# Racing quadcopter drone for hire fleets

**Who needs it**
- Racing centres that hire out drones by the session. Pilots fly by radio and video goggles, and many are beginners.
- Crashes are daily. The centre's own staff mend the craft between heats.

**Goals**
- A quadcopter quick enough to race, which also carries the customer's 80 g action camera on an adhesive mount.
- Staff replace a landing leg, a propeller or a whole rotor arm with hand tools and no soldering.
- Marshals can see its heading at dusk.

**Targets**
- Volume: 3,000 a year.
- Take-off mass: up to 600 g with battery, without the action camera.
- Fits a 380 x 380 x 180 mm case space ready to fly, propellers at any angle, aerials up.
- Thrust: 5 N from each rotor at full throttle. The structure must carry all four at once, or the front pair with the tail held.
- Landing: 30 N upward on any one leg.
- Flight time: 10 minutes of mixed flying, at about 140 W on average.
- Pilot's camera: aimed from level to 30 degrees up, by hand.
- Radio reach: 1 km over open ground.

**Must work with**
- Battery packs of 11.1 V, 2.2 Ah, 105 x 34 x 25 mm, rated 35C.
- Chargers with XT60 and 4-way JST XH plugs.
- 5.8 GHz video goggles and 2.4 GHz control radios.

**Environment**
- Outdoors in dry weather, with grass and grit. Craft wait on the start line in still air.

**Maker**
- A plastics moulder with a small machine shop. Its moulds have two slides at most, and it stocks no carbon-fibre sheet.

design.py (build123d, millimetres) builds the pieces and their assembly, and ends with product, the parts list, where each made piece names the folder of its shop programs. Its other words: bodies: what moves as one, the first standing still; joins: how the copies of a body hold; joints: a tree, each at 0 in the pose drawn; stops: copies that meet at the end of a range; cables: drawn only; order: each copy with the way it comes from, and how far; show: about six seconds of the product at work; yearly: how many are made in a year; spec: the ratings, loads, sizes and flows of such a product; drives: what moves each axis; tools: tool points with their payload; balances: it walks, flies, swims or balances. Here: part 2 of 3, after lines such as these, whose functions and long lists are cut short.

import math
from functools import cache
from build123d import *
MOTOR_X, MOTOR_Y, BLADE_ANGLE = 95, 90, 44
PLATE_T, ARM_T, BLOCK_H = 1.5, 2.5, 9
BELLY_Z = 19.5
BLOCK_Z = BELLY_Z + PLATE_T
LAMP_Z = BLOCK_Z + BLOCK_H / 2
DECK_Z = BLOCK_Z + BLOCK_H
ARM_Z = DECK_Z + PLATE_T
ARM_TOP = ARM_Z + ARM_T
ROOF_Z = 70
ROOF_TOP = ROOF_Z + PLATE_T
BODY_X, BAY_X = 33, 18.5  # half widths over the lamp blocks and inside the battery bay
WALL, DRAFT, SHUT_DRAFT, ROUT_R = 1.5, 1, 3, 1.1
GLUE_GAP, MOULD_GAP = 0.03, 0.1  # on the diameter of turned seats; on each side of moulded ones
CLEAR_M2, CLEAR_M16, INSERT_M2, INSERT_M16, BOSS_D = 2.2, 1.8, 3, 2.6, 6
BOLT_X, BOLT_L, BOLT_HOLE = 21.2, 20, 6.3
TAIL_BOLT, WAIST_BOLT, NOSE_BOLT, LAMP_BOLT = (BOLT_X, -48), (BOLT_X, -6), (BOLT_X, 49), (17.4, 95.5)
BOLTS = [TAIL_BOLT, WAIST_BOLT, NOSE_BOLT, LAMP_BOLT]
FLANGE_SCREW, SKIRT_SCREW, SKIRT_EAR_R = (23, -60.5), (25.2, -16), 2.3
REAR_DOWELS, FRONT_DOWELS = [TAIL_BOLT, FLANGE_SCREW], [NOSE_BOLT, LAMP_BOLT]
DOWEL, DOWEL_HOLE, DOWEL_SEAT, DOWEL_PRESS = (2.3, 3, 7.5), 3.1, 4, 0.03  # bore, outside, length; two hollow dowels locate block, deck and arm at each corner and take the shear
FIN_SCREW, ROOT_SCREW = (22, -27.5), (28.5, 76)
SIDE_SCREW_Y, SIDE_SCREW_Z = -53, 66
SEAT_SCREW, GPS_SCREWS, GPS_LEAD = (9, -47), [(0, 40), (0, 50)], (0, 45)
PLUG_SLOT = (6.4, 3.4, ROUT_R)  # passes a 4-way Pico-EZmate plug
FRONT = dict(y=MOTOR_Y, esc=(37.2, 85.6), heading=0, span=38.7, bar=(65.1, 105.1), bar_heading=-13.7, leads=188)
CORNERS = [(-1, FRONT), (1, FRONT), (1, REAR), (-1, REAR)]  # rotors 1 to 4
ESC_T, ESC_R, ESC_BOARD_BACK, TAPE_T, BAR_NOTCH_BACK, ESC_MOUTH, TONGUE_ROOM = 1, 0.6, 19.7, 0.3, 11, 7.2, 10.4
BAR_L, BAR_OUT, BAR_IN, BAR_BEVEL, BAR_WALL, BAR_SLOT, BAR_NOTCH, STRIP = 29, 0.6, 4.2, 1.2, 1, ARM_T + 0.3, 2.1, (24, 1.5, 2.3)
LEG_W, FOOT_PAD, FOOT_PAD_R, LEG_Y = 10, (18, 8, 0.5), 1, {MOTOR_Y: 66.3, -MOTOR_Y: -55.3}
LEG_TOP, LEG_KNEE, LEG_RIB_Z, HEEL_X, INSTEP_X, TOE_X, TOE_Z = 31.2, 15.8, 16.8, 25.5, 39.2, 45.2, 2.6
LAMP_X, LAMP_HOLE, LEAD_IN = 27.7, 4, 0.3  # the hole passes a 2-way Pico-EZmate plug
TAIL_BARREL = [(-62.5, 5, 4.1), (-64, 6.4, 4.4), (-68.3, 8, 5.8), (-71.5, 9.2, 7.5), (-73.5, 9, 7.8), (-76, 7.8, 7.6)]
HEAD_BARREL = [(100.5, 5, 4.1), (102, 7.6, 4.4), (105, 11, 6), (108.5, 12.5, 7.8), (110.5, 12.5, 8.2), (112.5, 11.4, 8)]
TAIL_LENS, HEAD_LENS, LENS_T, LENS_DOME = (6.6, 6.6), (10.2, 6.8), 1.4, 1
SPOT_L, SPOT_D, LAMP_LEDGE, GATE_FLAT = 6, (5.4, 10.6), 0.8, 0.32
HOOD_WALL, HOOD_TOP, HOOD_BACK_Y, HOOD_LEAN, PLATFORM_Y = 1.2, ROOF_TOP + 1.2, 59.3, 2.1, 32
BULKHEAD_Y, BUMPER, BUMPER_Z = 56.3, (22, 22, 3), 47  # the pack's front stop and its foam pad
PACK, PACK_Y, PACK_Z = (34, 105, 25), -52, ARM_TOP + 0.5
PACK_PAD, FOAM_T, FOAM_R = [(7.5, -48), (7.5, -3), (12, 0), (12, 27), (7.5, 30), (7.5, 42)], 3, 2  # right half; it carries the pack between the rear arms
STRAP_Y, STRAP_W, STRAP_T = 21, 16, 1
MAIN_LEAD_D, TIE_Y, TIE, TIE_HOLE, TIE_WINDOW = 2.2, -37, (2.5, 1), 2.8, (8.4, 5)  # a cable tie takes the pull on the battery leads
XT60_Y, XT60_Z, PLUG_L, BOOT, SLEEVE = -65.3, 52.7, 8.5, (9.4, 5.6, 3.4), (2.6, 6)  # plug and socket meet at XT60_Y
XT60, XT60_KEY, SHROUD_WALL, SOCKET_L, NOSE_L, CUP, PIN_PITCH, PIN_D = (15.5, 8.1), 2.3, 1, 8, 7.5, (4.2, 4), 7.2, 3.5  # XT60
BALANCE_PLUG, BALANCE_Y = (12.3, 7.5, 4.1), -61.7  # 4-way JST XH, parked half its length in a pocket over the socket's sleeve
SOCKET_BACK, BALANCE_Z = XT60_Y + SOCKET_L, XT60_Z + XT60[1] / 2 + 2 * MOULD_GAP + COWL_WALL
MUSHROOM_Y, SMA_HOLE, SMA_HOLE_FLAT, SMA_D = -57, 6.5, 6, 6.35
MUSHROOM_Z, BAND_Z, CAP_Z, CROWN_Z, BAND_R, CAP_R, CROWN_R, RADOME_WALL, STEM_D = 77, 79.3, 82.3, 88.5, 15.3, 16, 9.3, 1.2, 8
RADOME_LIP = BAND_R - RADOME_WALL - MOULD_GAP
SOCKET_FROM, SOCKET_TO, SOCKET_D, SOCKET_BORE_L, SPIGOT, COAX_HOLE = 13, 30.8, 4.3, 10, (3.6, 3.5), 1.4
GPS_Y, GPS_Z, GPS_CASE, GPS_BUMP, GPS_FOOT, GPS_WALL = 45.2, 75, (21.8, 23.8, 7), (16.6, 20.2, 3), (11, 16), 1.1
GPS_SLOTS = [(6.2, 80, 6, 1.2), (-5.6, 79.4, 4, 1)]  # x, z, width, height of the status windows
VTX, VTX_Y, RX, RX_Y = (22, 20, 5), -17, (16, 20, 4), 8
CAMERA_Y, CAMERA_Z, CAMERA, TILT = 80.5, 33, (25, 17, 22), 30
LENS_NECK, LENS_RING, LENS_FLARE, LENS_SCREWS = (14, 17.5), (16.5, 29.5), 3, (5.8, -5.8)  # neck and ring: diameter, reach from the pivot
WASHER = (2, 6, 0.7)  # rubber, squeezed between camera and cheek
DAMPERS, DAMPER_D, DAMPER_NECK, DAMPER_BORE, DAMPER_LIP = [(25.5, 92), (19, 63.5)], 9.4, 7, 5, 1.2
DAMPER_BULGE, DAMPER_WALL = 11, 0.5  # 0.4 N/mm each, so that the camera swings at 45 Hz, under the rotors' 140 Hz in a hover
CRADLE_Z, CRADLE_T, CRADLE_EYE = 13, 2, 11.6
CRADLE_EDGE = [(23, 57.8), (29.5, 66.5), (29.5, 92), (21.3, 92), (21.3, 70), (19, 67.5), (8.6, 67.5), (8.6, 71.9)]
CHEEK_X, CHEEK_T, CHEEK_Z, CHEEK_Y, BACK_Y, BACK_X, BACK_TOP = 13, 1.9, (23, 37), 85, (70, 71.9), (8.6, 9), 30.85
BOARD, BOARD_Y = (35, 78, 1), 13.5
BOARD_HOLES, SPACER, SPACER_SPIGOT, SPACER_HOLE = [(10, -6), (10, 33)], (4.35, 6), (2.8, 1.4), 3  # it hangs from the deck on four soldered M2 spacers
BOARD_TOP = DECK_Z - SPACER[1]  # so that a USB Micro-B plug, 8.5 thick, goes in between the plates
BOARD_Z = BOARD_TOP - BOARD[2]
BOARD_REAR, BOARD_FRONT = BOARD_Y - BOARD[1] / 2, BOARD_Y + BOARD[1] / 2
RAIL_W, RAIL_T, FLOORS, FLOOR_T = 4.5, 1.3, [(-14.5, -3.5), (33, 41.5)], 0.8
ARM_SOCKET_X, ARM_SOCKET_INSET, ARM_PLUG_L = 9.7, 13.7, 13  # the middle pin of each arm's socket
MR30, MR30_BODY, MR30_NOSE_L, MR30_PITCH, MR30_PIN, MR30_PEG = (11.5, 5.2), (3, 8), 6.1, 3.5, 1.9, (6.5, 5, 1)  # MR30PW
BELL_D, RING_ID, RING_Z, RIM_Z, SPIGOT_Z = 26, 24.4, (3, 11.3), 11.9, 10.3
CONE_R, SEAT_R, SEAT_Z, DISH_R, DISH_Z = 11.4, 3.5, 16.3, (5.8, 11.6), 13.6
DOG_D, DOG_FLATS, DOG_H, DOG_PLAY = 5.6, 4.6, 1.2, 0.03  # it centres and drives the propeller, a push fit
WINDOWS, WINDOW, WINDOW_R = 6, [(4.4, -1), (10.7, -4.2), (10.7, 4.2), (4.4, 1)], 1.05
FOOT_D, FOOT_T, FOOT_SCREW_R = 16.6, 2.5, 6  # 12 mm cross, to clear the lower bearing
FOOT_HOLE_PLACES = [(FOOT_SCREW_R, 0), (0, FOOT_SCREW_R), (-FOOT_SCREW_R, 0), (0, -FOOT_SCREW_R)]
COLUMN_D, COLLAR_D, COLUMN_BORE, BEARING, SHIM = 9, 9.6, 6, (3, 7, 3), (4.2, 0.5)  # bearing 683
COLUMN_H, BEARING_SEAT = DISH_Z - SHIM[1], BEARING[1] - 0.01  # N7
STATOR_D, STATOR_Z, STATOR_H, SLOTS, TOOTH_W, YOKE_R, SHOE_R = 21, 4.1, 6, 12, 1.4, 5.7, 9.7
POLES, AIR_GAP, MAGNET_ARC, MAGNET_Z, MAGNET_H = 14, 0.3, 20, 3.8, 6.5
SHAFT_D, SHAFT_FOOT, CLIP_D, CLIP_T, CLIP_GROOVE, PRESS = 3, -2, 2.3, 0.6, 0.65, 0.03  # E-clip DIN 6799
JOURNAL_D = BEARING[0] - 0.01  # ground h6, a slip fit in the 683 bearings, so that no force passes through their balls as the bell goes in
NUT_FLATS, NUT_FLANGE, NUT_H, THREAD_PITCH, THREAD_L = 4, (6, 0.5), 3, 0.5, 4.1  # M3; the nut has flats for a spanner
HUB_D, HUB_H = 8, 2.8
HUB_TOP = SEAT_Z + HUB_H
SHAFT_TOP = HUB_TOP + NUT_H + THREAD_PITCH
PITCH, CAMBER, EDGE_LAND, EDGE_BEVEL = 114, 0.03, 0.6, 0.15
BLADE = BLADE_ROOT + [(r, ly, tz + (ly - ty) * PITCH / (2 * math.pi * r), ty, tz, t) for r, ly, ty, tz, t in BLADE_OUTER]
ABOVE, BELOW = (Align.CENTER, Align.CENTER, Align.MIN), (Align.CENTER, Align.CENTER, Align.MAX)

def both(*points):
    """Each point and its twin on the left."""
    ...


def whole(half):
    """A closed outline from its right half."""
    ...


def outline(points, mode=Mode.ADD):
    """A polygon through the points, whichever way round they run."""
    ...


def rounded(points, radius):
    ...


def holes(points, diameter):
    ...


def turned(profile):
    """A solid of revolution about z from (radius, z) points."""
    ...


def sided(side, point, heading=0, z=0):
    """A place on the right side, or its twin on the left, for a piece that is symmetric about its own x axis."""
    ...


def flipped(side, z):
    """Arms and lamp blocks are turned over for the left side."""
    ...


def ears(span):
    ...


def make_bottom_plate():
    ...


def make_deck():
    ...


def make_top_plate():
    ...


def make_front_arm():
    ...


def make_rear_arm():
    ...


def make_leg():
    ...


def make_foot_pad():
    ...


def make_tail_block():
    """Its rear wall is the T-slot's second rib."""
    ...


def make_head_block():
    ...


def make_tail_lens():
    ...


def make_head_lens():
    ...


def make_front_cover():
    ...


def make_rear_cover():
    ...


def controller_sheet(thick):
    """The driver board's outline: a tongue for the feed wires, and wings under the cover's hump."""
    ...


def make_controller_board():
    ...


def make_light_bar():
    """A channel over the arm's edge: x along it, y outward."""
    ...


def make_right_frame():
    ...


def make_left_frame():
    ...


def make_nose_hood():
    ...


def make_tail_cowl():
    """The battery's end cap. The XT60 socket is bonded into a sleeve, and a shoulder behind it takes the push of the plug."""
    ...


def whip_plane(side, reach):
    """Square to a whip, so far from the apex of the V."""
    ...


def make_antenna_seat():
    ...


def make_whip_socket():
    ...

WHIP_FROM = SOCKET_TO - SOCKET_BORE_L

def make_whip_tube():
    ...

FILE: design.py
def make_antenna_base():
    """z from the underside of the mushroom."""
    high, wall, hub, skirt = BAND_Z - MUSHROOM_Z, RADOME_WALL, STEM_D / 2 + MOULD_GAP, ROOF_TOP + 1 - MUSHROOM_Z
    with BuildPart() as part:
        add(turned([(hub + 0.04, skirt + 1.7), (hub + 0.8, skirt + 1.6), (hub + 0.85, skirt), (hub + 1.9, skirt), (hub + 2.1, -1), (hub + 3.1, 0), (BAND_R - 1.5, 0), (BAND_R, high - 0.8), (BAND_R, high),
                    (RADOME_LIP, high), (RADOME_LIP, high + 1), (BAND_R - 2.3, high + 1), (BAND_R - 2.4, wall), (hub + 0.3, wall), (hub, wall - 0.3)]))
    return part.part


def make_antenna_band():
    with BuildPart() as part:
        with BuildSketch():
            Circle(BAND_R)
            Circle(BAND_R - RADOME_WALL, mode=Mode.SUBTRACT)
        extrude(amount=CAP_Z - BAND_Z)
    return part.part


def make_antenna_cap():
    high, wall, lip = CROWN_Z - CAP_Z, RADOME_WALL, RADOME_LIP
    with BuildPart() as part:
        with BuildSketch(Plane.XZ):
            with BuildLine():
                Polyline((0, high - wall), (0, high), (CROWN_R - 1, high))
                Spline((CROWN_R - 1, high), (CROWN_R + 0.4, high - 0.6), (12, high - 2.2), (14.6, high - 3.5), (CAP_R, 1.1), tangents=((1, 0), (0.15, -1)))
                Polyline((CAP_R, 1.1), (CAP_R, 0), (lip, 0), (lip, -1), (lip - 1.1, -1), (lip - 1.2, 2.1))
                Spline((lip - 1.2, 2.1), (11.2, high - 3.2), (CROWN_R - 0.2, high - 1.7), (CROWN_R - 1.4, high - wall))
                Line((CROWN_R - 1.4, high - wall), (0, high - wall))
            make_face()
        revolve(axis=Axis.Z)
    return part.part


def make_gps_base():
    """z from the underside of the case."""
    with BuildPart() as part:
        with Locations((0, -GATE_FLAT / 2)):
            Box(GPS_CASE[0] - 2 * (GPS_WALL + MOULD_GAP), GPS_CASE[1] - 2 * (GPS_WALL + MOULD_GAP) - GATE_FLAT, GPS_WALL, align=ABOVE)
        with BuildSketch():
            RectangleRounded(*GPS_FOOT, 2)
        extrude(amount=HOOD_TOP - GPS_Z, taper=DRAFT)
        with Locations(*((x, y - GPS_Y) for x, y in GPS_SCREWS)):
            Cylinder(INSERT_M2 / 2, 10, mode=Mode.SUBTRACT)
        with BuildSketch(Plane.XY.offset(GPS_WALL)):
            with Locations((GPS_LEAD[0], GPS_LEAD[1] - GPS_Y)):
                RectangleRounded(*PLUG_SLOT)
        extrude(amount=HOOD_TOP - GPS_Z - GPS_WALL, taper=-DRAFT, mode=Mode.SUBTRACT)
    return part.part


@cache
def gps_skin(inset=0):
    with BuildPart(mode=Mode.PRIVATE) as skin:
        with BuildSketch():
            Rectangle(GPS_CASE[0] - 2 * inset, GPS_CASE[1] - 2 * inset)
        extrude(amount=GPS_CASE[2] - inset, taper=DRAFT / 2)
        with BuildSketch(Plane.XY.offset(GPS_CASE[2] - inset)):
            Rectangle(GPS_BUMP[0] - 1.4 * inset, GPS_BUMP[1] - 1.4 * inset)
        extrude(amount=GPS_BUMP[2], taper=21)
        if not inset:
            chamfer(skin.faces().sort_by(Axis.Z)[-1].edges(), 0.3)
    return skin.part


def make_gps_cover():
    with BuildPart() as part:
        add(gps_skin())
        add(gps_skin(GPS_WALL), mode=Mode.SUBTRACT)
        for x, z, wide, high in GPS_SLOTS:
            with Locations((x, -GPS_CASE[1] / 2, z - GPS_Z)):
                Box(wide, 3 * GPS_WALL, high, mode=Mode.SUBTRACT)
    return part.part


def make_camera_cradle():
    with BuildPart() as part:
        with BuildSketch(Plane.XY.offset(CRADLE_Z)):
            outline(whole(CRADLE_EDGE))
            with Locations(*both(*DAMPERS)):
                Circle(CRADLE_EYE / 2)
            holes(both(*DAMPERS), DAMPER_NECK)
        extrude(amount=CRADLE_T)
        for z, x, drawn_in in ((CRADLE_Z + CRADLE_T, BACK_X[0], 0), (CHEEK_Z[0], BACK_X[1], 0.1)):
            with BuildSketch(Plane.XY.offset(z)):
                outline(whole([(x, BACK_Y[0] + drawn_in), (x, BACK_Y[1] - drawn_in)]))
        loft()
        outer = CHEEK_X + CHEEK_T
        with BuildSketch(Plane.XY.offset(CHEEK_Z[0])):
            outline(whole([(outer, BACK_Y[0] + 0.1), (outer, BACK_Y[1] - 0.1)]))
        extrude(amount=BACK_TOP - CHEEK_Z[0], taper=DRAFT / 2)
        with BuildSketch(Plane.XY.offset(CHEEK_Z[0])):
            with Locations(*both((CHEEK_X + CHEEK_T / 2, (BACK_Y[0] + 0.1 + CHEEK_Y) / 2))):
                Rectangle(CHEEK_T, CHEEK_Y - BACK_Y[0] - 0.1)
        extrude(amount=CHEEK_Z[1] - CHEEK_Z[0], taper=DRAFT / 2)
        with Locations((0, CAMERA_Y, CAMERA_Z)):
            Cylinder(CLEAR_M2 / 2, 2 * BAY_X, rotation=(0, 90, 0), mode=Mode.SUBTRACT)
    return part.part


def make_board_cradle():
    """z from the top of the bottom plate."""
    (x, rear), (_, front) = BOARD_HOLES
    with BuildPart() as part:
        with BuildSketch():
            for start, end in FLOORS:
                with Locations((0, (start + end) / 2)):
                    RectangleRounded(BOARD[0] - 3, end - start, 2)
        extrude(amount=FLOOR_T)
        with BuildSketch():
            with Locations(*both((x, (rear + front) / 2))):
                Rectangle(RAIL_W, front - rear)
            with Locations(*both(((x + BOLT_X) / 2, rear))):
                Rectangle(BOLT_X - x, RAIL_W - 1)
        extrude(amount=RAIL_T)
        with Locations(*both(*BOARD_HOLES)):
            Cylinder(BOSS_D / 2, BOARD_Z - BLOCK_Z, align=ABOVE)
            Cylinder(SPACER_HOLE / 2 + 0.3, BOARD_Z - BLOCK_Z, align=ABOVE, mode=Mode.SUBTRACT)
        with Locations(*both(WAIST_BOLT)):
            Cone(2.6, 2.45, BLOCK_H, align=ABOVE)
            Cone(CLEAR_M2 / 2 + 0.05, CLEAR_M2 / 2 + 0.15, BLOCK_H, align=ABOVE, mode=Mode.SUBTRACT)
    return part.part


# The middle pin of each arm's socket on the board's top face; y runs toward the plug
ARM_SOCKETS = [Location((side * ARM_SOCKET_X, BOARD_FRONT - ARM_SOCKET_INSET if end is FRONT else BOARD_REAR + ARM_SOCKET_INSET, BOARD_TOP), (0, 0, 0 if end is FRONT else 180))
               for side, end in CORNERS]
MR30_PINS = [(k * MR30_PITCH, 0) for k in (-1, 0, 1)]  # minus, plus, throttle


def make_main_board():
    with BuildPart() as part:
        with BuildSketch():
            RectangleRounded(*BOARD[:2], 2)
            holes([(x, y - BOARD_Y) for x, y in both(*BOARD_HOLES)], SPACER_HOLE)
            with Locations(*(Pos(0, -BOARD_Y, -BOARD_TOP) * place for place in ARM_SOCKETS)):
                holes(MR30_PINS, MR30_PIN)
                holes(both(MR30_PEG[:2]), MR30_PEG[2])
        extrude(amount=BOARD[2])
    return part.part


def make_battery_pad():
    with BuildPart() as part:
        with BuildSketch():
            add(rounded(whole(PACK_PAD), FOAM_R))
            with Locations((0, TIE_Y)):
                RectangleRounded(*TIE_WINDOW, FOAM_R, mode=Mode.SUBTRACT)
        extrude(amount=FOAM_T)
    return part.part


def make_bumper():
    with BuildPart() as part:
        with BuildSketch():
            RectangleRounded(*BUMPER[:2], FOAM_R)
        extrude(amount=BUMPER[2])
    return part.part


# ---------------------------------------------------------------- motor and propeller
def make_motor_base():
    seat, bore, deep = BEARING_SEAT / 2, COLUMN_BORE / 2, BEARING[2]
    with BuildPart() as part:
        add(turned([(seat + 0.2, 0), (FOOT_D / 2, 0), (FOOT_D / 2, FOOT_T), (COLLAR_D / 2, FOOT_T), (COLLAR_D / 2, STATOR_Z), ((COLUMN_D - GLUE_GAP) / 2, STATOR_Z),
                    ((COLUMN_D - GLUE_GAP) / 2, COLUMN_H - 0.3), (COLUMN_D / 2 - 0.3, COLUMN_H), (seat + 0.2, COLUMN_H), (seat, COLUMN_H - 0.2), (seat, COLUMN_H - deep),
                    (bore, COLUMN_H - deep), (bore, deep), (seat, deep), (seat, 0.2)]))
        with PolarLocations(FOOT_SCREW_R, 4):
            Cylinder(1, FOOT_T, align=ABOVE, mode=Mode.SUBTRACT)  # M2
    return part.part


def make_bell_cap():
    bore, spigot = (SHAFT_D - PRESS) / 2, (RING_ID - GLUE_GAP) / 2
    with BuildPart() as part:
        add(turned([(bore, DISH_Z + 0.15), (bore + 0.15, DISH_Z), (DISH_R[0], DISH_Z), (DISH_R[1], SPIGOT_Z), (spigot - 0.2, SPIGOT_Z), (spigot, SPIGOT_Z + 0.2), (spigot, RING_Z[1]), (BELL_D / 2, RING_Z[1]),
                    (BELL_D / 2, RIM_Z), (CONE_R, RIM_Z), (SEAT_R, SEAT_Z), (DOG_D / 2, SEAT_Z), (DOG_D / 2, SEAT_Z + DOG_H), (bore, SEAT_Z + DOG_H)]))
        with BuildSketch():
            with PolarLocations(0, WINDOWS):
                add(rounded(WINDOW, WINDOW_R))
        extrude(amount=SEAT_Z, mode=Mode.SUBTRACT)
        with Locations((0, DOG_FLATS / 2 + 1, SEAT_Z), (0, -DOG_FLATS / 2 - 1, SEAT_Z)):
            Box(DOG_D, 2, DOG_H, align=ABOVE, mode=Mode.SUBTRACT)
    return part.part


def make_rotor_ring():
    with BuildPart() as part:
        with BuildSketch(Plane.XY.offset(RING_Z[0])):
            Circle(BELL_D / 2)
            Circle(RING_ID / 2, mode=Mode.SUBTRACT)
        extrude(amount=RING_Z[1] - RING_Z[0])
    return part.part


GROOVE_Z = -SHIM[1] - CLIP_GROOVE


def make_motor_shaft():
    """Its collar stops it in the cap and rests on the upper bearing; the thread is M3."""
    r, journal, collar = SHAFT_D / 2, JOURNAL_D / 2, SHIM[0] / 2
    with BuildPart() as part:
        add(turned([(0, SHAFT_FOOT), (journal - LEAD_IN, SHAFT_FOOT), (journal, SHAFT_FOOT + LEAD_IN), (journal, GROOVE_Z), (CLIP_D / 2, GROOVE_Z), (CLIP_D / 2, -SHIM[1]), (journal, -SHIM[1]), (journal, COLUMN_H),
                    (collar, COLUMN_H), (collar, DISH_Z), (r, DISH_Z), (r, SHAFT_TOP - LEAD_IN), (r - LEAD_IN, SHAFT_TOP), (0, SHAFT_TOP)]))
    return part.part


def blade_stations(count=20):
    """Both blades, tip to tip, at even steps along the leading edge: x, the +y and -y edges as (y, z), and thickness."""
    steps = [math.dist(a[:3], b[:3]) for a, b in zip(BLADE, BLADE[1:])]
    rates = [[(v - u) / h for u, v in zip(a, b)] for a, b, h in zip(BLADE, BLADE[1:], steps)]
    slopes = [rates[0], *([2 * p * q / (p + q) if p * q > 0 else 0 for p, q in zip(a, b)] for a, b in zip(rates, rates[1:])), rates[-1]]
    half = []
    for i in range(count + 1):
        s, k = i * sum(steps) / count, 0
        while k < len(steps) - 1 and s > steps[k]:
            s, k = s - steps[k], k + 1
        t, h = s / steps[k], steps[k]
        r, ly, lz, ty, tz, thick = ((1 + 2 * t) * (1 - t) ** 2 * a + t * (1 - t) ** 2 * h * p + t * t * (3 - 2 * t) * b + t * t * (t - 1) * h * q
                                    for a, b, p, q in zip(BLADE[k], BLADE[k + 1], slopes[k], slopes[k + 1]))
        half.append((r, (ly, lz), (ty, tz), thick))
    return [(-r, (-trail[0], trail[1]), (-lead[0], lead[1]), t) for r, lead, trail, t in half[:0:-1]] + half


def camber_line(x, a, b, lift=0, thick=0, inset=0):
    """Points across a blade: a cambered mean line, raised by half an edge land and a share of the thickness."""
    chord, nose = a[0] - b[0], 0.5 - 0.08 * max(-1, min(1, x / 9))
    points = []
    for u in (inset / chord, 0.2, nose, 0.8, 1 - inset / chord):
        bulge = 1 - ((u - nose) / (nose if u < nose else 1 - nose)) ** 2
        points.append((x, a[0] - chord * u, a[1] + (b[1] - a[1]) * u + lift + bulge * (CAMBER * chord * min(1, (x / 16) ** 2) + thick)))
    return points


@cache
def make_propeller_ccw():
    sections, land = [], EDGE_LAND / 2 - EDGE_BEVEL
    for x, a, b, t in blade_stations():
        upper, lower = (camber_line(x, a, b, way * EDGE_LAND / 2, way * (t - EDGE_LAND) / 2, EDGE_BEVEL) for way in (1, -1))
        with BuildLine() as section:
            Spline(*upper)
            Polyline(upper[-1], (x, b[0], b[1] + land), (x, b[0], b[1] - land), lower[-1])
            Spline(*lower[::-1])
            Polyline(lower[0], (x, a[0], a[1] - land), (x, a[0], a[1] + land), upper[0])
        sections.append(section.wire())
    with BuildPart() as part:
        add(Solid.make_loft(sections))
        Cylinder(HUB_D / 2 - 0.2, HUB_H, align=ABOVE)
        with Locations((0, 0, HUB_H)):
            Cylinder(HUB_D / 2 - 0.8, 1, align=ABOVE, mode=Mode.SUBTRACT)
        Cylinder((SHAFT_D + MOULD_GAP) / 2, HUB_H, align=ABOVE, mode=Mode.SUBTRACT)
        with BuildSketch(Plane.XY.offset(LEAD_IN / 2)) as pocket:
            Circle((DOG_D + DOG_PLAY) / 2)
            Rectangle(HUB_D, DOG_FLATS + DOG_PLAY, mode=Mode.INTERSECT)
        extrude(amount=DOG_H + MOULD_GAP - LEAD_IN / 2, mode=Mode.SUBTRACT)
        extrude(pocket.sketch, amount=-LEAD_IN / 2, taper=-45, mode=Mode.SUBTRACT)
    return part.part


def make_propeller_cw():
    with BuildPart() as part:
        add(mirror(make_propeller_ccw(), about=Plane.XZ, mode=Mode.PRIVATE))
    return part.part


# ---------------------------------------------------------------- bought parts
PAN_HEADS = {1.6: (3.2, 1.3), 2: (4, 1.6)}  # ISO 7045


def make_screw(d, length):
    across, high = PAN_HEADS[d]
    with BuildPart() as part:
        add(turned([(0, -length), (0.38 * d, -length), (d / 2, 0.12 * d - length), (d / 2, 0), (across / 2, 0), (across / 2, 0.45 * high), (0.42 * across, 0.8 * high), (0.3 * across, high), (0, high)]))
        with Locations((0, 0, high)):
            for turn in (0, 90):
                Box(d, d / 4, 0.6 * high, rotation=(0, 0, turn), align=BELOW, mode=Mode.SUBTRACT)
    return part.part


def make_ring(bore, outside, high, z=0):
    with BuildPart() as part:
        with BuildSketch(Plane.XY.offset(z)):
            Circle(outside / 2)
            Circle(bore / 2, mode=Mode.SUBTRACT)
        extrude(amount=high)
    return part.part


def make_insert(d, length):
    return make_ring(d, d + 1, length, -length)


def make_spacer():
    """z = 0 on the board's top face."""
    (outside, high), (spigot, deep) = SPACER, SPACER_SPIGOT
    return turned([(1, -deep), (spigot / 2, -deep), (spigot / 2, 0), (outside / 2, 0), (outside / 2, high), (1, high)])


def make_dowel():
    bore, outside, length = DOWEL
    return turned([(bore / 2, 0), (outside / 2 - 0.15, 0), (outside / 2, 0.4), (outside / 2, length - 0.4), (outside / 2 - 0.15, length), (bore / 2, length)])


def make_propeller_nut():
    """A flange, a reduced hexagon and the pinched collar that locks it."""
    with BuildPart() as part:
        Cylinder(NUT_FLANGE[0] / 2, NUT_FLANGE[1], align=ABOVE)
        with BuildSketch():
            RegularPolygon(NUT_FLATS / 2, 6, major_radius=False)
        extrude(amount=NUT_H - 1)
        Cylinder(NUT_FLATS / 2 - 0.05, NUT_H, align=ABOVE)
        Cylinder(SHAFT_D / 2, NUT_H, align=ABOVE, mode=Mode.SUBTRACT)
    return part.part


def make_clip():
    with BuildPart() as part:
        add(make_ring(CLIP_D, 6, CLIP_T))
        with BuildSketch():
            outline([(0, -0.97), (3, -1.3), (3, 1.3), (0, 0.97)])
        extrude(amount=CLIP_T, mode=Mode.SUBTRACT)
    return part.part


def sector(inner, outer, arc):
    with BuildSketch(mode=Mode.PRIVATE) as sketch:
        Circle(outer)
        Circle(inner, mode=Mode.SUBTRACT)
        rise = 2 * outer * math.tan(math.radians(arc / 2))
        outline([(0, 0), (2 * outer, -rise), (2 * outer, rise)], Mode.INTERSECT)
    return sketch.sketch


@cache
def make_stator_core():
    with BuildPart() as part:
        with BuildSketch(Plane.XY.offset(STATOR_Z)):
            Circle(YOKE_R)
            with PolarLocations((YOKE_R + SHOE_R) / 2, SLOTS):
                Rectangle(SHOE_R - YOKE_R + 0.6, TOOTH_W)
            with PolarLocations(0, SLOTS):
                add(sector(SHOE_R, STATOR_D / 2, 23))
            Circle(COLUMN_D / 2, mode=Mode.SUBTRACT)
        extrude(amount=STATOR_H)
    return part.part


COIL_ROWS = [(6.25, 2.9, 1.9), (6.95, 3.25, 1.8), (7.65, 3.6, 1.55), (8.35, 3.9, 1.3), (9.05, 4.1, 0.95)]  # radius, width, rise over the stack


def make_stator_winding():
    with BuildPart(mode=Mode.PRIVATE) as coil:
        for radius, width, rise in COIL_ROWS:
            with BuildSketch(Plane.YZ.offset(radius)):
                with Locations((0, STATOR_Z + (STATOR_H + rise - 1) / 2)):
                    RectangleRounded(width, STATOR_H + rise + 1, 0.9)
            extrude(amount=0.25, both=True)
        with Locations((7.65, 0, STATOR_Z + STATOR_H / 2)):
            Box(2.8, TOOTH_W + 1, STATOR_H + 1.1)
            Box(6, TOOTH_W, STATOR_H, mode=Mode.SUBTRACT)
    with BuildPart() as part:
        with PolarLocations(0, SLOTS):
            add(coil.part)
        add(make_ring(12.3, 12.9, 0.5, STATOR_Z - 0.8))
    return part.part


def make_magnet():
    with BuildPart() as part:
        with BuildSketch(Plane.XY.offset(MAGNET_Z)):
            add(sector(STATOR_D / 2 + AIR_GAP, RING_ID / 2 - 0.03, MAGNET_ARC))
        extrude(amount=MAGNET_H)
    return part.part


def make_block(x, y, z):
    with BuildPart() as part:
        Box(x, y, z, align=ABOVE)
    return part.part


def make_spot():
    """An LED on its metal-core board, in a conical reflector."""
    back, front = SPOT_D[0] / 2, SPOT_D[1] / 2
    return turned([(0, 0), (back, 0), (front, SPOT_L), (front - 0.4, SPOT_L), (1.2, 1.6), (0.8, 2.4), (0, 2.6)])


def make_damper():
    """z from the underside of the camera cradle. The thin bulge between the two necks is the spring."""
    lip, neck, bore, gap, top = DAMPER_D / 2, DAMPER_NECK / 2, DAMPER_BORE / 2, BELLY_Z - CRADLE_Z, BLOCK_Z - CRADLE_Z
    seat, middle, wall = neck + DAMPER_WALL, (CRADLE_T + gap) / 2, DAMPER_WALL
    with BuildPart() as part:
        with BuildSketch(Plane.XZ):
            with BuildLine():
                Polyline((neck, CRADLE_T + wall - 0.1), (bore, CRADLE_T), (bore, -0.5), (bore + 0.6, -DAMPER_LIP), (lip - 0.5, -DAMPER_LIP), (lip, -0.6), (lip, 0), (neck, 0), (neck, CRADLE_T), (seat, CRADLE_T))
                ThreePointArc((seat, CRADLE_T), (DAMPER_BULGE / 2, middle), (seat, gap))
                Polyline((seat, gap), (neck, gap), (neck, top), (lip - 0.2, top), (lip - 0.7, top + DAMPER_LIP), (bore, top + DAMPER_LIP), (bore, gap), (neck, gap - wall + 0.1))
                ThreePointArc((neck, gap - wall + 0.1), (DAMPER_BULGE / 2 - wall, middle), (neck, CRADLE_T + wall - 0.1))
            make_face()
        revolve(axis=Axis.Z)
    return part.part


def make_camera():
    """About its pivot, looking along y."""
    front, flare = CAMERA[1] / 2, LENS_NECK[1] + LENS_FLARE
    with BuildPart() as part:
        with BuildSketch() as plan:
            Rectangle(*CAMERA[:2])
            fillet(plan.vertices().group_by(Axis.Y)[0], 4)
        extrude(amount=CAMERA[2] / 2, both=True)
        with BuildSketch(Plane.XZ):
            RectangleRounded(CAMERA[0], CAMERA[2], 3)
        extrude(amount=front, both=True, mode=Mode.INTERSECT)
        add(turned([(0, front), (LENS_NECK[0] / 2, front), (LENS_NECK[0] / 2, LENS_NECK[1]), (LENS_RING[0] / 2, flare), (LENS_RING[0] / 2, LENS_RING[1]), (0, LENS_RING[1])]), rotation=(-90, 0, 0))
        with BuildSketch(Plane.XZ.offset(-LENS_RING[1])):
            with PolarLocations(LENS_RING[0] / 2 + 0.2, 20):
                Circle(0.5)
        extrude(amount=LENS_RING[1] - flare - 0.5, mode=Mode.SUBTRACT)
        with Locations((0, LENS_RING[1] + 9, 0)):
            Sphere(10.5, mode=Mode.SUBTRACT)
        with BuildSketch(Plane.XZ.offset(-front)):
            with Locations(*both(LENS_SCREWS)):
                Circle(1)  # the lens holder's screw heads
        extrude(amount=-2.4)
        with Locations((0, 1, -CAMERA[2] / 2)):
            Box(11, 1, 2, mode=Mode.SUBTRACT)  # microSD slot
        with Locations(*both((CAMERA[0] / 2, 0, 0))):
            Cylinder(1, 8, rotation=(0, 90, 0), mode=Mode.SUBTRACT)
    return part.part


def make_battery():
    with BuildPart() as part:
        Box(*PACK, align=(Align.CENTER, Align.MIN, Align.MIN))
        fillet(part.edges().filter_by(Axis.Y) + part.edges().group_by(Axis.Y)[-1], 1.5)
    return part.part


def make_cable_tie():
    """Round the battery leads and the deck; z = 0 under the leads."""
    wide, high = 2 * MAIN_LEAD_D, MAIN_LEAD_D + PLATE_T
    with BuildPart() as part:
        with BuildSketch(Plane.XZ):
            with Locations((0, high / 2)):
                RectangleRounded(wide + 2 * TIE[1], high + 2 * TIE[1], TIE[1])
                Rectangle(wide, high, mode=Mode.SUBTRACT)
        extrude(amount=TIE[0] / 2, both=True)
        Box(4.5, 4.5, 3.5, align=BELOW)
    return part.part


def make_strap():
    low, high = DECK_Z, PACK_Z + PACK[2]
    with BuildPart() as part:
        with BuildSketch(Plane.XZ):
            with Locations((0, (low + high) / 2)):
                RectangleRounded(PACK[0] + 2 * STRAP_T, high - low + 2 * STRAP_T, 1.2)
                Rectangle(PACK[0], high - low, mode=Mode.SUBTRACT)
        extrude(amount=STRAP_W / 2, both=True)
    return part.part


def keyed(size, key, inset=0):
    """A connector's section, with two corners of one end cut off so that it mates one way only."""
    with BuildSketch(mode=Mode.PRIVATE) as section:
        Rectangle(size[0] - 2 * inset, size[1] - 2 * inset)
        chamfer(section.vertices().group_by(Axis.X)[0], key - 0.6 * inset)
    return section.sketch


def make_battery_socket():
    """Its shoulder on y = 0, its nose toward -y. The solder cups are covered by shrink sleeves"""
    with BuildPart() as part:
        for inset, length in ((0, -SOCKET_L), (SHROUD_WALL + 0.05, NOSE_L - 0.1)):
            with BuildSketch(Plane.XZ):
                add(keyed(XT60, XT60_KEY, inset))
            extrude(amount=length)
        for diameter, length, mode in ((CUP[0], -SOCKET_L - CUP[1], Mode.ADD), (PIN_D, NOSE_L, Mode.SUBTRACT)):
            with BuildSketch(Plane.XZ):
                with GridLocations(PIN_PITCH, 1, 2, 1):
                    Circle(diameter / 2)
            extrude(amount=length, mode=mode)
    return part.part


BOOT_END, SLEEVE_WAY = Vector(0, -PLUG_L - BOOT[0]), Vector(0, -1, -1.5).normalized()  # where and how the leads leave the plug


def make_battery_plug():
    """Its shroud's mouth on y = 0."""
    with BuildPart() as part:
        with BuildSketch(Plane.XZ):
            add(keyed(XT60, XT60_KEY))
        extrude(amount=PLUG_L)
        for y, size in ((PLUG_L, (XT60[0] - 2.4, XT60[1] - 0.6)), (PLUG_L + BOOT[0], BOOT[1:])):
            with BuildSketch(Plane.XZ.offset(y)):
                RectangleRounded(*size, 1.6)
        loft()
        with BuildSketch(Plane(BOOT_END - SLEEVE_WAY, x_dir=(1, 0, 0), z_dir=SLEEVE_WAY)):
            with GridLocations(MAIN_LEAD_D, 1, 2, 1):
                Circle(SLEEVE[0] / 2)
        extrude(amount=SLEEVE[1] + 1)
        with BuildSketch(Plane.XZ):
            add(keyed(XT60, XT60_KEY, SHROUD_WALL))
        extrude(amount=NOSE_L, mode=Mode.SUBTRACT)
        with BuildSketch(Plane.XZ.offset(NOSE_L)):
            with GridLocations(PIN_PITCH, 1, 2, 1):
                Circle(PIN_D / 2)
        extrude(amount=0.5 - NOSE_L)
    return part.part


def across_arm_socket(y):
    return Plane((0, y, MR30[1] / 2), x_dir=(1, 0, 0), z_dir=(0, -1, 0))


def make_arm_socket():
    """MR30PW-FB; its pins are clipped 1 mm under the board."""
    (back, shoulder), pin = MR30_BODY, (MR30_PIN - 0.2) / 2
    with BuildPart() as part:
        with BuildSketch(across_arm_socket(shoulder)):
            Rectangle(*MR30)
        extrude(amount=shoulder - back)
        with BuildSketch(across_arm_socket(shoulder)):
            add(keyed(MR30, 1.4, 0.6))
            holes(MR30_PINS, 2)
        extrude(amount=-MR30_NOSE_L)
        with BuildSketch(across_arm_socket(back)):
            with Locations(*MR30_PINS):
                Circle(pin - 0.1)
        extrude(amount=back)
        with Locations((0, MR30_PEG[1])):
            Box(2 * MR30_PEG[0] + 0.4, 2, 1, align=ABOVE)
        for places, radius, top in ((MR30_PINS, pin, MR30[1] / 2 + pin), (both(MR30_PEG[:2]), MR30_PEG[2] / 2 - 0.1, 0.5)):
            with BuildSketch(Plane.XY.offset(top)):
                with Locations(*places):
                    Circle(radius)
            extrude(amount=-top - BOARD[2] - 1)
    return part.part


def make_arm_plug():
    """MR30-M with its cap, in the socket's coordinates."""
    shoulder = MR30_BODY[1]
    with BuildPart() as part:
        with BuildSketch(across_arm_socket(shoulder)):
            RectangleRounded(MR30[0], MR30[1] - 0.1, 0.5)
        extrude(amount=-ARM_PLUG_L)
        with BuildSketch(across_arm_socket(shoulder)):
            add(keyed(MR30, 1.4, 0.55))
            holes(MR30_PINS, 2)
        extrude(amount=-MR30_NOSE_L - 0.1, mode=Mode.SUBTRACT)
    return part.part

SMA_THREAD_L, SMA_WASHER, SMA_NUT_H, SMA_BODY_L, SMA_GRIP = 9.5, (6.5, 10.2, 0.5), 1.6, 6.5, 5  # 5.9 of thread stays clear for the plug's nut (MIL-STD-348: 5.54)
SMA_PLUG_Z = ROOF_Z + SMA_THREAD_L - SMA_GRIP


def make_sma_socket():
    """z = 0 on the underside of the top plate."""
    with BuildPart() as part:
        Cylinder(SMA_D / 2, SMA_THREAD_L, align=ABOVE)
        split(bisect_by=Plane.XZ.offset(SMA_HOLE_FLAT - SMA_HOLE / 2 - 0.07), keep=Keep.BOTTOM)
        with BuildSketch():
            RegularPolygon(4, 6, major_radius=False)
        extrude(amount=-2)
        Cylinder(2.2, SMA_BODY_L, align=BELOW)
    return part.part


def make_sma_nut():
    with BuildPart() as part:
        with BuildSketch():
            RegularPolygon(4, 6, major_radius=False)
            Circle(SMA_D / 2, mode=Mode.SUBTRACT)
        extrude(amount=SMA_NUT_H)
    return part.part


def make_cloverleaf():
    """Four wire lobes on an SMA plug; z = 0 at the plug's mouth."""
    floor = MUSHROOM_Z - SMA_PLUG_Z
    with BuildPart() as part:
        Cylinder(STEM_D / 2, floor + 5.5, align=ABOVE)
        Cylinder(1.2, floor + 8.5, align=ABOVE)
        Cylinder(SMA_D / 2, SMA_GRIP, align=ABOVE, mode=Mode.SUBTRACT)
        with BuildSketch(Plane.XY.offset(floor + 6)):
            with PolarLocations(6.4, 4):
                Circle(5.3)
                Circle(4.5, mode=Mode.SUBTRACT)
        extrude(amount=0.8)
    return part.part


def make_gps_module():
    with BuildPart() as part:
        Box(18, 18, 4.4, align=ABOVE)
        Box(12, 12, 7.2, align=ABOVE)  # ceramic patch
    return part.part


# ---------------------------------------------------------------- places
UP, DOWN = (0, 0, 0), (180, 0, 0)
SIDES, CCW, CW = (1, -1), (1, 3), (0, 2)  # places in CORNERS of the rotors of each hand
MOTORS = [Location((side * MOTOR_X, end["y"], ARM_TOP)) for side, end in CORNERS]
ROTORS = [motor * Rot(0, 0, BLADE_ANGLE if k in CCW else -BLADE_ANGLE) for k, motor in enumerate(MOTORS)]
COVERS = [sided(side, end["esc"], end["heading"], ARM_Z) * Rot(*DOWN) for side, end in CORNERS]
CONTROLLERS = [cover * Pos(end["span"] - ESC_BOARD_BACK, 0, 0) for cover, (_, end) in zip(COVERS, CORNERS)]
BARS = [Location((side * end["bar"][0], end["bar"][1], ARM_Z + ARM_T / 2), (0, 0, side * end["bar_heading"])) for side, end in CORNERS]
LEGS = [sided(side, (BODY_X + 0.1, LEG_Y[end["y"]])) for side, end in CORNERS]
MOUTHS = [Location((side * LAMP_X, (HEAD_BARREL if end is FRONT else TAIL_BARREL)[-1][0], LAMP_Z), (-90 if end is FRONT else 90, 0, 0)) for side, end in CORNERS]
EARS = [cover * Pos(*ear) for cover, (_, end) in zip(COVERS, CORNERS) for ear in ears(end["span"])]
FOOT_HOLES = [motor * Rot(0, 0, 90 * k) * Pos(FOOT_SCREW_R, 0, -ARM_T) * Rot(*DOWN) for motor in MOTORS for k in range(4)]
BEARINGS = [motor * Pos(0, 0, z) for motor in MOTORS for z in (0, COLUMN_H - BEARING[2])]


def at(points, z, turn=UP):
    return [Location((*point, z), turn) for point in points]


def sideways(x, y, z):
    """Facing outward on each side."""
    return [Location((side * x, y, z), (0, 90 * side, 0)) for side in SIDES]


def pair(name):
    return [f"{name}-1", f"{name}-2"]


INSERTS = [  # place, and the copy that holds it
    *zip(at(both(FLANGE_SCREW), BLOCK_Z, DOWN), pair("Tail block")),
    *zip(at(both(ROOT_SCREW), DECK_Z), pair("Head block")),
    *zip(at(both(TAIL_BOLT, FIN_SCREW), ARM_TOP, DOWN) + at(both(SKIRT_SCREW, WAIST_BOLT), ARM_Z, DOWN), ["Right frame-1", "Left frame-1"] * 4),
    *zip(at(both(NOSE_BOLT, LAMP_BOLT), ARM_TOP, DOWN), ["Nose hood-1"] * 4),
    *zip(at(both(SEAT_SCREW), ROOF_Z) + sideways(BAY_X - 0.1, SIDE_SCREW_Y, SIDE_SCREW_Z), ["Antenna seat-1"] * 4)]
SHORT_INSERTS = [*zip(at(GPS_SCREWS, HOOD_TOP, DOWN), ["GPS base-1"] * 2)]
DOWELS = [*zip(at(both(*FRONT_DOWELS, *REAR_DOWELS), DECK_Z - DOWEL_SEAT), pair("Head block") * 2 + pair("Tail block") * 2)]
BUMPER_PLACE = Pos(0, BULKHEAD_Y, ARM_TOP) * Rot(DRAFT / 2, 0, 0) * Pos(0, 0, BUMPER_Z - ARM_TOP) * Rot(90, 0, 0)

if __name__ == "__main__":
    front_arm, rear_arm, head_block, tail_block, leg, foot_pad = make_front_arm(), make_rear_arm(), make_head_block(), make_tail_block(), make_leg(), make_foot_pad()
    head_lens, tail_lens, spot, light_bar, strip = make_head_lens(), make_tail_lens(), make_spot(), make_light_bar(), make_block(*STRIP)
    front_cover, rear_cover, controller, tape = make_front_cover(), make_rear_cover(), make_controller_board(), controller_sheet(TAPE_T)
    base, cap, ring, shaft, nut = make_motor_base(), make_bell_cap(), make_rotor_ring(), make_motor_shaft(), make_propeller_nut()
    core, winding, magnet, clip, shim = make_stator_core(), make_stator_winding(), make_magnet(), make_clip(), make_ring(SHAFT_D + 0.05, *SHIM)
    inner, outer = make_ring(SHAFT_D, 4.3, BEARING[2]), make_ring(4.65, BEARING[1], BEARING[2])
    propeller_cw, propeller_ccw, socket, tube, damper = make_propeller_cw(), make_propeller_ccw(), make_whip_socket(), make_whip_tube(), make_damper()
    bolt, m2x14, m2x8, m2x5, m16x5 = make_screw(2, BOLT_L), make_screw(2, 14), make_screw(2, 8), make_screw(2, 5), make_screw(1.6, 5)
    insert, short_insert, cover_insert, washer = make_insert(2, 4), make_insert(2, 3), make_insert(1.6, 3), make_ring(*WASHER)
    dowel, spacer, arm_socket, arm_plug = make_dowel(), make_spacer(), make_arm_socket(), make_arm_plug()
    assembly = Compound(children=[
        Pos(0, 0, DECK_Z) * make_deck(),  # Deck-1
        Pos(0, 0, BELLY_Z) * make_bottom_plate(),  # Bottom plate-1
        Pos(0, 0, ROOF_Z) * make_top_plate(),  # Top plate-1
        *[flipped(side, ARM_Z + ARM_T / 2) * front_arm for side in SIDES],  # Front arm
        *[flipped(side, ARM_Z + ARM_T / 2) * rear_arm for side in SIDES],  # Rear arm
        *[flipped(side, LAMP_Z) * head_block for side in SIDES],  # Head block
        *[flipped(side, LAMP_Z) * tail_block for side in SIDES],  # Tail block
        *[place * leg for place in LEGS],  # Leg
        *[place * Pos((HEEL_X + TOE_X) / 2, 0) * foot_pad for place in LEGS],  # Foot pad
        *[place * Pos(0, 0, -LENS_T) * head_lens for place in MOUTHS[:2]],  # Head lens
        *[place * Pos(0, 0, -LENS_T) * tail_lens for place in MOUTHS[2:]],  # Tail lens
        *[place * Pos(0, 0, -LENS_T - SPOT_L - 0.1) * spot for place in MOUTHS],  # LED spot
        *[place * light_bar for place in BARS],  # Light bar
        *[place * Pos(0, STRIP[1] / 2 - BAR_NOTCH, -STRIP[2] / 2) * strip for place in BARS],  # LED strip
        *[place * front_cover for place in COVERS[:2]],  # Front cover
        *[place * rear_cover for place in COVERS[2:]],  # Rear cover
        *[place * tape for place in CONTROLLERS],  # Thermal tape
        *[place * Pos(0, 0, TAPE_T) * controller for place in CONTROLLERS],  # Motor driver board
        *[place * Rot(*DOWN) * cover_insert for place in EARS],  # Cover insert
        *[place * Pos(0, 0, -ARM_T) * Rot(*DOWN) * m16x5 for place in EARS],  # Cover screw with thread lock
        *[place * base for place in MOTORS],  # Motor base
        *[place * Rot(0, 0, 15) * core for place in MOTORS],  # Stator core
        *[place * Rot(0, 0, 15) * winding for place in MOTORS],  # Stator winding
        *[place * outer for place in BEARINGS],  # Bearing outer ring
        *[place * inner for place in BEARINGS],  # Bearing inner ring
        *[place * cap for place in ROTORS],  # Bell cap
        *[place * ring for place in ROTORS],  # Rotor ring
        *[place * Rot(0, 0, 360 * k / POLES) * magnet for place in ROTORS for k in range(POLES)],  # Rotor magnet
        *[place * shaft for place in ROTORS],  # Motor shaft
        *[place * Pos(0, 0, -SHIM[1]) * shim for place in ROTORS],  # Shim
        *[place * Pos(0, 0, -SHIM[1] - CLIP_T - 0.03) * clip for place in ROTORS],  # Shaft clip
        *[ROTORS[k] * Pos(0, 0, SEAT_Z) * propeller_ccw for k in CCW],  # Propeller CCW
        *[ROTORS[k] * Pos(0, 0, SEAT_Z) * propeller_cw for k in CW],  # Propeller CW
        *[place * Pos(0, 0, HUB_TOP) * nut for place in ROTORS],  # Propeller nut
        *[place * m2x5 for place in FOOT_HOLES],  # Motor screw with thread lock
        Pos() * make_right_frame(),  # Right frame-1
        Pos() * make_left_frame(),  # Left frame-1
        Pos() * make_nose_hood(),  # Nose hood-1
        BUMPER_PLACE * make_bumper(),  # Bumper-1
        Pos() * make_antenna_seat(),  # Antenna seat-1
        *[whip_plane(side, SOCKET_FROM).location * socket for side in SIDES],  # Whip socket
        *[whip_plane(side, WHIP_FROM).location * tube for side in SIDES],  # Whip tube
        Pos(0, MUSHROOM_Y, ROOF_Z) * make_sma_socket(),  # SMA socket-1
        Pos(0, MUSHROOM_Y, ROOF_TOP) * make_ring(*SMA_WASHER),  # SMA lock washer-1
        Pos(0, MUSHROOM_Y, ROOF_TOP + SMA_WASHER[2]) * make_sma_nut(),  # SMA nut-1
        Pos(0, MUSHROOM_Y, SMA_PLUG_Z) * make_cloverleaf(),  # Cloverleaf antenna-1
        Pos(0, MUSHROOM_Y, MUSHROOM_Z) * make_antenna_base(),  # Antenna base-1
        Pos(0, MUSHROOM_Y, BAND_Z) * make_antenna_band(),  # Antenna band-1
        Pos(0, MUSHROOM_Y, CAP_Z) * make_antenna_cap(),  # Antenna cap-1
        Pos(0, GPS_Y, GPS_Z) * make_gps_base(),  # GPS base-1
        Pos(0, GPS_Y, GPS_Z + GPS_WALL) * make_gps_module(),  # GPS module-1
        Pos(0, GPS_Y, GPS_Z) * make_gps_cover(),  # GPS cover-1
        Pos(0, VTX_Y, ROOF_Z - VTX[2]) * make_block(*VTX),  # Video transmitter-1
        Pos(0, RX_Y, ROOF_Z - RX[2]) * make_block(*RX),  # Radio receiver-1
        Pos() * make_camera_cradle(),  # Camera cradle-1
        *[place * damper for place in at(both(*DAMPERS), CRADLE_Z)],  # Damper
        Pos(0, CAMERA_Y, CAMERA_Z) * make_camera(),  # Camera-1
        *[place * washer for place in sideways(CAMERA[0] / 2, CAMERA_Y, CAMERA_Z)],  # Camera washer
        *[place * m2x5 for place in sideways(CHEEK_X + CHEEK_T - 0.07, CAMERA_Y, CAMERA_Z)],  # Camera screw with thread lock
        Pos(0, 0, BLOCK_Z) * make_board_cradle(),  # Board cradle-1
        Pos(0, BOARD_Y, BOARD_Z) * make_main_board(),  # Main board-1
        *[place * spacer for place in at(both(*BOARD_HOLES), BOARD_TOP)],  # Board spacer
        *[place * m2x5 for place in at(both(*BOARD_HOLES), ARM_Z)],  # Board screw with thread lock
        *[place * arm_socket for place in ARM_SOCKETS],  # Arm socket
        *[place * arm_plug for place in ARM_SOCKETS],  # Arm plug
        Pos(0, TIE_Y, DECK_Z - MAIN_LEAD_D) * make_cable_tie(),  # Cable tie-1
        Pos(0, 0, ARM_Z) * make_battery_pad(),  # Battery pad-1
        Pos(0, PACK_Y, PACK_Z) * make_battery(),  # Battery-1
        Pos() * make_tail_cowl(),  # Tail cowl-1
        Pos(0, XT60_Y, XT60_Z) * make_battery_socket(),  # Battery socket-1
        Pos(0, XT60_Y, XT60_Z) * make_battery_plug(),  # Battery plug-1
        Pos(0, BALANCE_Y, BALANCE_Z) * make_block(*BALANCE_PLUG),  # Balance plug-1
        Pos(0, STRAP_Y) * make_strap(),  # Battery strap-1
        *[place * insert for place, _ in INSERTS],  # Insert
        *[place * short_insert for place, _ in SHORT_INSERTS],  # Short insert
        *[place * dowel for place, _ in DOWELS],  # Hollow dowel
        *[place * bolt for place in at(both(*BOLTS), BELLY_Z, DOWN)],  # Frame bolt with thread lock
        *[place * m2x14 for place in at(both(FLANGE_SCREW), ARM_TOP + WALL)],  # Flange screw with thread lock
        *[place * m2x8 for place in at(both(ROOT_SCREW), ARM_TOP) + at(both(FIN_SCREW), DECK_Z, DOWN)],  # Arm screw with thread lock
        *[place * m2x5 for place in at(both(SKIRT_SCREW), DECK_Z, DOWN)],  # Skirt screw with thread lock
        *[place * m2x5 for place in at(both(SEAT_SCREW), ROOF_TOP) + sideways(BAY_X + WALL, SIDE_SCREW_Y, SIDE_SCREW_Z) + at(GPS_SCREWS, ROOF_Z, DOWN)],  # Roof screw with thread lock
    ])


# ---------------------------------------------------------------- product
CARBON, LAMINATE = "carbon fibre", "phenolic laminate"
NYLON, BLACK, GRAPHITE, RED = "PA6-GF30", "#1d1d1f plastic", "#29292b plastic", "#6e1414 plastic"


def made(material, finish, *names, **more):
    return {name: {"folder": name.lower().replace(" ", "_"), "material": material, "finish": finish, **more} for name in names}


def bought(name, grams, finish, material=None, **more):
    return {"bought": name, "grams": grams, "finish": finish, **({"material": material} if material else {}), **more}


def thread(male, d, pitch, start, end):
    return {"male": male, "d": d, "pitch": pitch, "from": start, "to": end}


def screw(name):
    """Its thread lock is a dry, pre-applied patch, which doesn't attack the plastics."""
    return {"bought": name, "finish": "blackened steel"}


# The stator has class 200 enamel. Its 15 A hold only in the propeller's wash; the driver measures the current and allows more for two seconds only.
STATOR = "frameless brushless outrunner motor stator 2106, 12 slots, 2100 rpm/V, 11.1 V 15 A, sensorless (back-EMF position feedback)"
SMA_PITCH = 0.706  # 1/4-36
pieces = {
    **made(CARBON, "#222224 plastic", "Deck"),  # woven
    **made(LAMINATE, "#222224 plastic", "Bottom plate", "Top plate", "Front arm", "Rear arm"),
    **made(NYLON, BLACK, "Head block", "Tail block", "Right frame", "Left frame", "Nose hood", "Antenna seat", "Board cradle", "Front cover", "Rear cover", "Whip socket"),
    **made("PA6", BLACK, "Leg"),  # unfilled, so that it gives in a hard landing
    **made(NYLON, GRAPHITE, "Propeller CCW", "Propeller CW", "Camera cradle"),
    **made("ASA", BLACK, "Tail cowl", "GPS base", "GPS cover"),
    **made("PC", GRAPHITE, "Antenna base", "Antenna cap"),
    **made("PC", RED, "Antenna band", "Light bar"),  # translucent
    **made("PC", "clear", "Head lens"),
    **made("PC", "#4a4a4e clear plastic", "Tail lens"),
    **made("PA6", BLACK, "Whip tube", flexible=True),
    **made("rubber EPDM", "black rubber", "Foot pad"),
    **made("foam", "black foam", "Battery pad", "Bumper"),
    **made("aluminium 6061-T6", "black anodised", "Motor base", threads=[thread(False, 2, 0.4, [x, y, 0], [x, y, FOOT_T]) for x, y in FOOT_HOLE_PLACES]),
    **made("aluminium 6061-T6", "aluminium", "Bell cap"),
    **made("mild steel S235", "#6a0d10 paint", "Rotor ring"),
    **made("stainless steel 420", "stainless steel", "Motor shaft", threads=[thread(True, SHAFT_D, THREAD_PITCH, [0, 0, SHAFT_TOP], [0, 0, SHAFT_TOP - THREAD_L])]),
    **made("FR4", "green", "Main board", "Motor driver board"),
    "Stator core": bought(STATOR, 7.5, "steel", "electrical steel M270-35A"),
    "Stator winding": bought(STATOR, 4.5, "copper", "copper"),
    "Rotor magnet": bought("arc magnet N52H 4 x 6.5 x 1.4, nickel plated", 0.27, "nickel"),
    "Bearing outer ring": {"bought": "BEARING 683"},
    "Bearing inner ring": {"bought": "BEARING 683"},
    "Shim": bought("shim washer 3 x 4.2 x 0.5", 0.03, "brass", "brass C260"),
    "Shaft clip": {"bought": "DIN6799 2.3"},
    "Propeller nut": bought("all-metal self-locking flange nut M3 LN 9338, 4 across flats", 0.2, "blackened steel", "alloy steel 42CrMo4", threads=[thread(False, SHAFT_D, THREAD_PITCH, [0, 0, 0], [0, 0, NUT_H])]),
    "LED spot": bought("LED spot 12 V 0.5 W with reflector and leads", 0.8, "blackened steel"),
    "LED strip": bought("side LED strip 12 V 0.2 W, self-adhesive, with leads", 0.2, "red plastic"),
    "Thermal tape": bought("double-sided thermal pad tape 0.3, insulating", 0.2, "white plastic"),
    "SMA socket": bought("SMA bulkhead socket on RG178 lead", 2.5, "brass", "brass C360", threads=[thread(True, SMA_D, SMA_PITCH, [0, 0, 0], [0, 0, SMA_THREAD_L])]),
    "SMA lock washer": bought("toothed lock washer 1/4 in for SMA", 0.15, "stainless steel", "stainless spring steel 301"),
    "SMA nut": bought("SMA panel nut 1/4-36", 0.3, "brass", "brass C360", threads=[thread(False, SMA_D, SMA_PITCH, [0, 0, 0], [0, 0, SMA_NUT_H])]),
    "Cloverleaf antenna": bought("5.8 GHz cloverleaf antenna on SMA plug", 3, "black plastic", threads=[thread(False, SMA_D, SMA_PITCH, [0, 0, 0], [0, 0, SMA_GRIP])]),
    "GPS module": bought("GPS receiver module 18 x 18 with patch antenna, 5 V 0.25 W", 5, "#b9a58a plastic"),
    "Video transmitter": bought("5.8 GHz video transmitter 200 mW, shielded, 12 V 1.5 W", 6, "steel"),
    "Radio receiver": bought("2.4 GHz diversity radio receiver, 5 V 0.3 W", 3, "black plastic"),
    "Camera": bought("FPV camera 800 TVL with M12 lens and microSD recorder, 12 V 0.8 W", 12, "black plastic",
                     threads=[thread(False, 2, 0.4, [side * CAMERA[0] / 2, 0, 0], [side * (CAMERA[0] / 2 - 4), 0, 0]) for side in SIDES]),
    "Damper": bought("thin-walled damper ball for 7 mm holes, silicone 30 Shore A", 0.3, "black rubber", "silicone"),
    "Battery": bought("LiPo battery 3S 11.1 V 2.2 Ah 35C with balance lead", 170, "#2a2a2c plastic"),  # a flight pack has no cut-off; the main board's buzzer warns of low voltage
    "Balance plug": bought("JST XH 4-way balance plug", 0.4, "white plastic"),
    "Battery socket": bought("XT60 socket 60 A, 180 A peak", 3.5, "black plastic"),
    "Battery plug": bought("XT60 plug 60 A, 180 A peak, with moulded boot", 5, GRAPHITE),
    "Arm socket": bought("MR30PW-FB keyed 3-pole socket 15 A, 30 A peak", 1.5, "black plastic"),
    "Arm plug": bought("MR30-M keyed 3-pole plug 15 A, 30 A peak", 1.3, "black plastic"),
    "Battery strap": bought("hook-and-loop battery strap 16 x 200", 2.5, "black fabric", "fabric"),
    "Cable tie": bought("cable tie 2.5 x 100", 0.2, "black plastic", "PA6"),
    "Camera washer": bought("rubber friction washer 2 x 6 x 0.7", 0.02, "black rubber", "rubber NBR"),
    "Board spacer": bought("solder-on spacer M2 x 6, tinned steel", 0.6, "steel", "free-cutting steel 11SMnPb30", threads=[thread(False, 2, 0.4, [0, 0, SPACER[1]], [0, 0, -SPACER_SPIGOT[1]])]),
    "Hollow dowel": bought("hollow dowel 3 x 2.3 x 7.5", 0.17, "stainless steel", "stainless steel 304"),
    "Insert": {"bought": "INSERT M2x4"},
    "Short insert": {"bought": "INSERT M2x3"},
    "Cover insert": {"bought": "INSERT M1.6x3"},
    "Cover screw with thread lock": screw("ISO7045 M1.6x5"),
    "Motor screw with thread lock": screw("ISO7045 M2x5"),
    "Camera screw with thread lock": screw("ISO7045 M2x5"),
    "Roof screw with thread lock": screw("ISO7045 M2x5"),
    "Board screw with thread lock": screw("ISO7045 M2x5"),
    "Skirt screw with thread lock": screw("ISO7045 M2x5"),
    "Arm screw with thread lock": screw("ISO7045 M2x8"),
    "Flange screw with thread lock": screw("ISO7045 M2x14"),
    "Frame bolt with thread lock": screw(f"ISO7045 M2x{BOLT_L}"),
}


def run(name, first, last):
    return [f"{name}-{k}" for k in range(first, last + 1)]


def corner(k):
    """The names of the copies at rotor k (0 to 3)."""
    n, (side, end) = k + 1, CORNERS[k]
    hand, at_side = "CCW" if k in CCW else "CW", SIDES.index(side) + 1
    front = end is FRONT
    return dict(n=n, arm=f"{'Front' if front else 'Rear'} arm-{at_side}", block=f"{'Head' if front else 'Tail'} block-{at_side}", lens=f"{'Head' if front else 'Tail'} lens-{k % 2 + 1}",
                cover=f"{'Front' if front else 'Rear'} cover-{k % 2 + 1}", shaft=f"Motor shaft-{n}", nut=f"Propeller nut-{n}", propeller=f"Propeller {hand}-{k // 2 + 1}",
                magnets=run("Rotor magnet", POLES * k + 1, POLES * n), inners=run("Bearing inner ring", 2 * n - 1, 2 * n), outers=run("Bearing outer ring", 2 * n - 1, 2 * n),
                inserts=run("Cover insert", 4 * k + 1, 4 * n))


def put(copies, way=(0, 0, 1), travel=30):
    return {"put": [copies] if isinstance(copies, str) else list(copies), "from": [round(v, 4) for v in way], "travel": travel}


def group(name, *steps):
    return {"group": name, "steps": list(steps)}


def heading(place, way):
    return tuple((place * Pos(*way)).position - place.position)


def inserts_of(holder):
    """Steps that press its inserts and dowels into a piece."""
    return [put(name, heading(place, (0, 0, 1)), 10) for name, place, owner in PRESSED if owner == holder]


PRESSED = [(f"{name}-{k}", *copy) for name, copies in (("Insert", INSERTS), ("Short insert", SHORT_INSERTS), ("Hollow dowel", DOWELS)) for k, copy in enumerate(copies, 1)]
ABOVE_WAY, BELOW_WAY = (0, 0, 1), (0, 0, -1)
bodies, joins, joints, drives, arm_steps, block_steps, corner_steps, plug_steps = {"frame": ["Deck-1"]}, [], [], [], [], [], [], []
